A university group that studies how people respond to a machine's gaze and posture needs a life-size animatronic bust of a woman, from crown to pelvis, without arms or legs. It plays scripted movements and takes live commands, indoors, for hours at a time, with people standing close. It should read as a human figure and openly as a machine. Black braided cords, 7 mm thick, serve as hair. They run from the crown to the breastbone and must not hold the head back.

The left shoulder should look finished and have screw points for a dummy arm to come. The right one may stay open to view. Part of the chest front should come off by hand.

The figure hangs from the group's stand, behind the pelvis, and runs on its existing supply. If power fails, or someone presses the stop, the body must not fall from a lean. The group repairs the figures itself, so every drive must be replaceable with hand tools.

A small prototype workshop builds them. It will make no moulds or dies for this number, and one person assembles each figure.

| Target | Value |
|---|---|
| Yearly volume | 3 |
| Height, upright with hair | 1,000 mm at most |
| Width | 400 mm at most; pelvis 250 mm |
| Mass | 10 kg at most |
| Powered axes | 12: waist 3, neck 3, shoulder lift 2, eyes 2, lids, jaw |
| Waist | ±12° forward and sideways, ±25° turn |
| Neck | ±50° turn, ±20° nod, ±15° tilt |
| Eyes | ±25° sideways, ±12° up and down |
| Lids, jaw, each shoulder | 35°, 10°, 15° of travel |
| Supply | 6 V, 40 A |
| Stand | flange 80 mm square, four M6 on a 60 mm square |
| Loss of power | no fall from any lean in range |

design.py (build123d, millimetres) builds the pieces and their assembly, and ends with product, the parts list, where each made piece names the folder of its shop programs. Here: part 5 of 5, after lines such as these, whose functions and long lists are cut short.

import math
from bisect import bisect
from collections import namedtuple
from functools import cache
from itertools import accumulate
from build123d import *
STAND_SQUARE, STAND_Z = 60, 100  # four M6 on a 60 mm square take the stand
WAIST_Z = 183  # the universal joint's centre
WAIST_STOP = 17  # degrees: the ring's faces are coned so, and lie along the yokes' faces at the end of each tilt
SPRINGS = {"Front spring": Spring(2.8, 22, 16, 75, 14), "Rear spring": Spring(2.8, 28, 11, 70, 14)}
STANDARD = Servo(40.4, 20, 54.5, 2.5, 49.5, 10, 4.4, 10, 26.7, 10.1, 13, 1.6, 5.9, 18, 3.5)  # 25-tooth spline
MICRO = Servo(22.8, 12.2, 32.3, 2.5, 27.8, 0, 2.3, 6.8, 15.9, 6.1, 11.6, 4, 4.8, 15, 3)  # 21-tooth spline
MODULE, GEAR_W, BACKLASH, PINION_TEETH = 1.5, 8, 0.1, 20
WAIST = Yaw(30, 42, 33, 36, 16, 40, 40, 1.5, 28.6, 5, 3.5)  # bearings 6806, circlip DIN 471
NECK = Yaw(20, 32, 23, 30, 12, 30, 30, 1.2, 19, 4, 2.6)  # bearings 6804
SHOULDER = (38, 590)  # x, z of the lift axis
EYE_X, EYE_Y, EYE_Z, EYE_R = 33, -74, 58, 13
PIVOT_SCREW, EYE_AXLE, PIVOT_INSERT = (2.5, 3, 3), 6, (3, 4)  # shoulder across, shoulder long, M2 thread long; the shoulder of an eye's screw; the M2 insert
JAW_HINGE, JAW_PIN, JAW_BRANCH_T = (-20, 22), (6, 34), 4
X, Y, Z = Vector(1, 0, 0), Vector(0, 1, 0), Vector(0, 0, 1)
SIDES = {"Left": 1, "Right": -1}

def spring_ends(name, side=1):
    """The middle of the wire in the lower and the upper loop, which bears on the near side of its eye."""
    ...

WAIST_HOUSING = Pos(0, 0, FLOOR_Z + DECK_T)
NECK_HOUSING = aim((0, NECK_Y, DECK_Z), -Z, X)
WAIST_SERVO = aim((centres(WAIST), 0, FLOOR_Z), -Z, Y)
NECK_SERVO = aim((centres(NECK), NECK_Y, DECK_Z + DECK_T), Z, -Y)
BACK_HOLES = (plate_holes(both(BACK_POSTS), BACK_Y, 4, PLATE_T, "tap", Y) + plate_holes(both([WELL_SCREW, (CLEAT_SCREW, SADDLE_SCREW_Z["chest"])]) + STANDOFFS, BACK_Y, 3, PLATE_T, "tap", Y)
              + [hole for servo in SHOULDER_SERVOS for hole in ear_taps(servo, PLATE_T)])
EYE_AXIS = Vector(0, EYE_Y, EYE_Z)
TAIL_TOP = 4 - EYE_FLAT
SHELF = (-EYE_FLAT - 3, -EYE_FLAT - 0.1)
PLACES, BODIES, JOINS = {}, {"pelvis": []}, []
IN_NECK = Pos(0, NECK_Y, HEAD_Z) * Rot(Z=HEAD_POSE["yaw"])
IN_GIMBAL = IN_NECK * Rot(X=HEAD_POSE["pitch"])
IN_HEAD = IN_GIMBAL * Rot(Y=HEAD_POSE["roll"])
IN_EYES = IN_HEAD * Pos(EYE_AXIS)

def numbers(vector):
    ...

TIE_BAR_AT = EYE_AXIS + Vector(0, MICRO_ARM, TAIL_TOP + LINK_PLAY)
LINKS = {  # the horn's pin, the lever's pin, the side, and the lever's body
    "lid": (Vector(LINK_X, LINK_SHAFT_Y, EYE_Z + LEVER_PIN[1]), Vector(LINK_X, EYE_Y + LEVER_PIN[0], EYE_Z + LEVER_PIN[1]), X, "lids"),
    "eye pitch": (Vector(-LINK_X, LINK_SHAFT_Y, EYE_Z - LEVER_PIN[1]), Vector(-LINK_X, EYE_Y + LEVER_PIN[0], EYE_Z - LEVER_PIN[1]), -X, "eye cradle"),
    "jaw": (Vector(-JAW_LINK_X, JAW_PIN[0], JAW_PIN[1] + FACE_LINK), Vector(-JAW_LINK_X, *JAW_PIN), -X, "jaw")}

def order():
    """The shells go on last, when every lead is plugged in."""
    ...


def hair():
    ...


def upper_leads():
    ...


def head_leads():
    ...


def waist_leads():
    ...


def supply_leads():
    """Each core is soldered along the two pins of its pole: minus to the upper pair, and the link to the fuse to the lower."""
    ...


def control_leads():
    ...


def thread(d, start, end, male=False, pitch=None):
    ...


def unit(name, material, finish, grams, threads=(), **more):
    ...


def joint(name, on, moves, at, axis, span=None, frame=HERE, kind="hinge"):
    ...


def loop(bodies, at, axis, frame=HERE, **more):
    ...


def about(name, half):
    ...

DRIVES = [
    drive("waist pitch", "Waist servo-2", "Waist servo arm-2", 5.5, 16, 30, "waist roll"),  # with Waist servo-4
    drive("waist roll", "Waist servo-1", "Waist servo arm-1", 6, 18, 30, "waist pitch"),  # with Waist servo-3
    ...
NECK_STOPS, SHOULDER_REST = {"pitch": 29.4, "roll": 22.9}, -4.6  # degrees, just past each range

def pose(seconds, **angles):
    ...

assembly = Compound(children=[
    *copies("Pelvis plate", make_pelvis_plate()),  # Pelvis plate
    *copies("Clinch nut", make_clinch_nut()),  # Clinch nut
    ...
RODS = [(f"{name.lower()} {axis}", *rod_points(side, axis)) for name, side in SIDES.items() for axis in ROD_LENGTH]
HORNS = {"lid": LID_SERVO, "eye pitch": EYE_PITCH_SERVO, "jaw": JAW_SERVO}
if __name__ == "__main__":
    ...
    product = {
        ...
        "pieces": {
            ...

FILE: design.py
            **{piece: unit(f"miniature shoulder screw M2, shoulder 2.5 x {long}", "stainless steel", "stainless steel", grams, [thread(2, (0, 0, 0), (0, 0, -PIVOT_SCREW[2]), True)])
               for piece, long, grams in (("Pivot screw", PIVOT_SCREW[1], 0.4), ("Eye axle", EYE_AXLE, 0.5))},
            "Yoke bush": unit("slit rubber cable bush for an 8 mm hole", "rubber", "black rubber", 0.3),
            "Circlip for 6806": unit("circlip DIN 471 30 x 1.5", "spring steel", "blackened steel", 3.3, flexible=True),
            "Circlip for 6804": unit("circlip DIN 471 20 x 1.2", "spring steel", "blackened steel", 1.3, flexible=True),
            **{f"Bearing 6806 {ring}": unit("ball bearing 6806-2Z, 30 x 42 x 7", "bearing steel", "steel", grams) for ring, grams in (("inner", 9), ("outer", 17))},
            **{f"Bearing 623 {ring}": unit("flanged ball bearing F623-2Z, 3 x 10 x 4", "bearing steel", "steel", grams) for ring, grams in (("inner", 0.4), ("outer", 1.5))},
            **{f"Bearing 6804 {ring}": {"bought": "BEARING 6804"} for ring in ("inner", "outer")},
            **{piece: {"bought": name} for piece, name in {
                "Clinch nut": "CLINCH M6", "Pubic pin": "ISO2338 4x20", "Insert M2x4": "INSERT M2x4", "Insert M3x5": "INSERT M3x5", "Insert M4x6": "INSERT M4x6",
                "Pitch rod": "ROD M3x180", "Roll rod": "ROD M3x50", "Head rod": "ROD M4x90", "Nut M3": "ISO4032 M3", "Lock nut M3": "ISO10511 M3", "Nut M4": "ISO4032 M4",
                "Nut M5": "ISO4032 M5", "Thin nut M6": "ISO4035 M6", "Magnet": "MAGNET 6x3"}.items()},
            **{piece: {"bought": piece.replace("Cap screw", "ISO4762").replace("Sunk screw", "ISO10642").replace("Tapping screw", "TAPPING")} for piece in PLACES if " screw " in piece},
        },
        "bodies": BODIES,
        "joins": JOINS,

        "joints": [
            joint("waist pitch", "pelvis", "waist cross", Z * WAIST_Z, X, (-15, 15)),
            joint("waist roll", "waist cross", "lumbar", Z * WAIST_Z, Y, (-15, 15)),
            joint("waist yaw", "lumbar", "chest", WAIST_HOUSING.position, Z, (-30, 30)),
            joint("waist pinion", "chest", "waist pinion", Z * STANDARD.stack, -Z, frame=WAIST_SERVO),
            *[joint(f"{name} crank", "pelvis", f"{name} crank", shaft, X, (-90, 90)) for name, shaft, low, high in RODS],
            *[joint(f"{name} rod", f"{name} crank", f"{name} rod", low, X, {"tilt": [-13, 13], "lean": [-13, 13], "turn": [-90, 90]}, kind="ball") for name, shaft, low, high in RODS],
            *[joint(f"{name.lower()} shoulder", "chest", f"{name.lower()} shoulder", (side * SHOULDER[0], 0, SHOULDER[1]), -Y * side, (-4, 16)) for name, side in SIDES.items()],
            joint("neck yaw", "chest", "neck", NECK_HOUSING.position, Z, about("yaw", 60)),
            joint("neck pinion", "chest", "neck pinion", Z * STANDARD.stack, Z, frame=NECK_SERVO),
            joint("neck pitch", "neck", "gimbal", (0, 0, 0), X, about("pitch", 25), IN_NECK),
            joint("neck roll", "gimbal", "head", (0, 0, 0), Y, about("roll", 20), IN_GIMBAL),
            joint("eye pitch", "head", "eye cradle", EYE_AXIS, X, (-15, 15), IN_HEAD),
            joint("eye yaw", "eye cradle", "eye yaw horn", EYE_AXIS + Z * TAIL_TOP, Z, (-30, 30), IN_HEAD),
            joint("tie bar", "eye yaw horn", "tie bar", TIE_BAR_AT, Z, frame=IN_HEAD),
            *[joint(f"{name.lower()} eye", "eye cradle", f"{name.lower()} eye", (side * EYE_X, 0, SHELF[1]), Z, frame=IN_EYES) for name, side in SIDES.items()],
            joint("eyelids", "head", "lids", EYE_AXIS, X, (-8, 32), IN_HEAD),
            joint("jaw", "head", "jaw", (0, *JAW_HINGE), X, (0, 12), IN_HEAD),
            *[joint(f"{name} horn", "head", f"{name} horn", Z * MICRO.stack, Z, (-90, 90), IN_HEAD * place) for name, place in HORNS.items()],
            *[joint(f"{name} link", f"{name} horn", f"{name} link", LINKS[name][0], X, frame=IN_HEAD) for name in HORNS],
        ],
        "loops": [
            *[loop((f"{name} rod", "lumbar"), high, X, type="ball") for name, shaft, low, high in RODS],
            *[loop(("tie bar", f"{name.lower()} eye"), TIE_BAR_AT + X * side * EYE_X, Z, IN_HEAD) for name, side in SIDES.items()],
            *[loop((f"{name} link", body), lever, X, IN_HEAD) for name, (horn, lever, out, body) in LINKS.items()],
        ],
        "couples": [
            {"follows": "waist pinion", "drive": "waist yaw", "ratio": WAIST.teeth / PINION_TEETH, "between": ["Pinion-1", "Waist wheel-1"]},
            {"follows": "neck pinion", "drive": "neck yaw", "ratio": -NECK.teeth / PINION_TEETH, "between": ["Pinion-2", "Neck wheel-1"]},
        ],
        "stops": [
            *[{"joint": f"waist {axis}", "at": side * WAIST_STOP, "between": ["Waist ring-1", f"Waist yoke-{k}"]} for k, axis in enumerate(("pitch", "roll"), 1) for side in (1, -1)],
            *[{"joint": f"neck {axis}", "at": at, "between": ["Gimbal ring-1", f"Bumper-{k}"]} for axis, bumpers in (("pitch", (2, 1)), ("roll", (4, 3))) for at, k in zip(about(axis, NECK_STOPS[axis]), bumpers)],
            *[{"joint": f"{name.lower()} shoulder", "at": SHOULDER_REST, "between": [f"Collar link-{k}", f"Spring pin-{8 + k}"]} for k, name in enumerate(SIDES, 1)],
        ],
        "springs": [{"copy": f"{name}-{k}", "from": ["pelvis", numbers(spring_ends(name, side)[0])], "to": ["lumbar", numbers(spring_ends(name, side)[1])]}
                    for name in SPRINGS for k, side in enumerate(SIDES.values(), 1)],
        "drives": DRIVES,
        # Supply: an outside unit gives 6 V, 40 A to the inlet, two pins a pole. Plus goes by a short link to the panel fuse beside it, 30 A;
        #   behind that, two cores of 4 mm2 cross the waist to terminal J1 and the board's fuse, 30 A. They lie on nylon only, clear of the plates' edges.
        # Logic rail: 5 V, 0.1 A from regulator U1, ahead of the relay and held up by a diode and 1000 uF, for the controller A1; it stays on in a stop.
        # Servo rail: 6 V through relay K1 (30 A); all fourteen servos at stall take 29.3 A. Each lead has a fuse of its own, within its plug's rating:
        #   five waist servos (3.2 A at stall) 4 A; neck yaw (2.3 A) 2.5 A; two shoulders (1.8 A) 2 A; the head's lead (7.4 A, three cores of 0.75 mm2) 7.5 A.
        #   The head board parts that lead, at a latching plug, for neck pitch and roll (2.3 A) 2.5 A, and the four face servos (0.7 A) 1 A.
        # Each servo holds its driver and its angle sensor, cuts out when hot or stalled, and takes power and the serial bus by three cores at a keyed 4 A plug.
        # Stop button: its opening contact feeds K1's coil, by two cores of the lead to J2. The other two run on to the reset button, an input of A1.
        #   The servos wake limp. When reset is pressed, A1 reads where each one stands and ramps from there.
        # Data socket: its own USB lead runs to A1, for programs, cues and live control.
        # There are no brakes, fans or other sensors. The hair strands are sleeved cords that carry no current: they are bonded
        # in their ferrules and clamped in the sternum socket, and their bows behind the head give the length for the neck's whole range.
        "cables": hair() + upper_leads() + head_leads() + waist_leads() + supply_leads() + control_leads(),
        "order": order(),  # machine screws go in with a medium threadlocker
        "show": [
            pose(0.5, eyelids=-8, eye_yaw=25),
            pose(1.2, eyelids=-8, neck_yaw=45, waist_yaw=20, neck_roll=6, neck_pitch=-8),
            pose(0.6, neck_yaw=45, waist_yaw=20, neck_roll=6, neck_pitch=-8, jaw=11, eye_pitch=-10, left_shoulder=14, right_shoulder=14),
            pose(0.5, neck_yaw=45, waist_yaw=20, neck_roll=6, neck_pitch=-8, eye_yaw=-25),
            pose(1.4, neck_yaw=-35, waist_yaw=-20, waist_roll=-10, neck_roll=18),
            pose(1.2, waist_pitch=12, neck_pitch=14, eye_pitch=10, eyelids=32),
            pose(1),
        ],
        "spec": {"grams": 8000, "volts": 6, "mates": [["Pelvis plate-1", f"holes {STAND_SQUARE}"]]},
    }
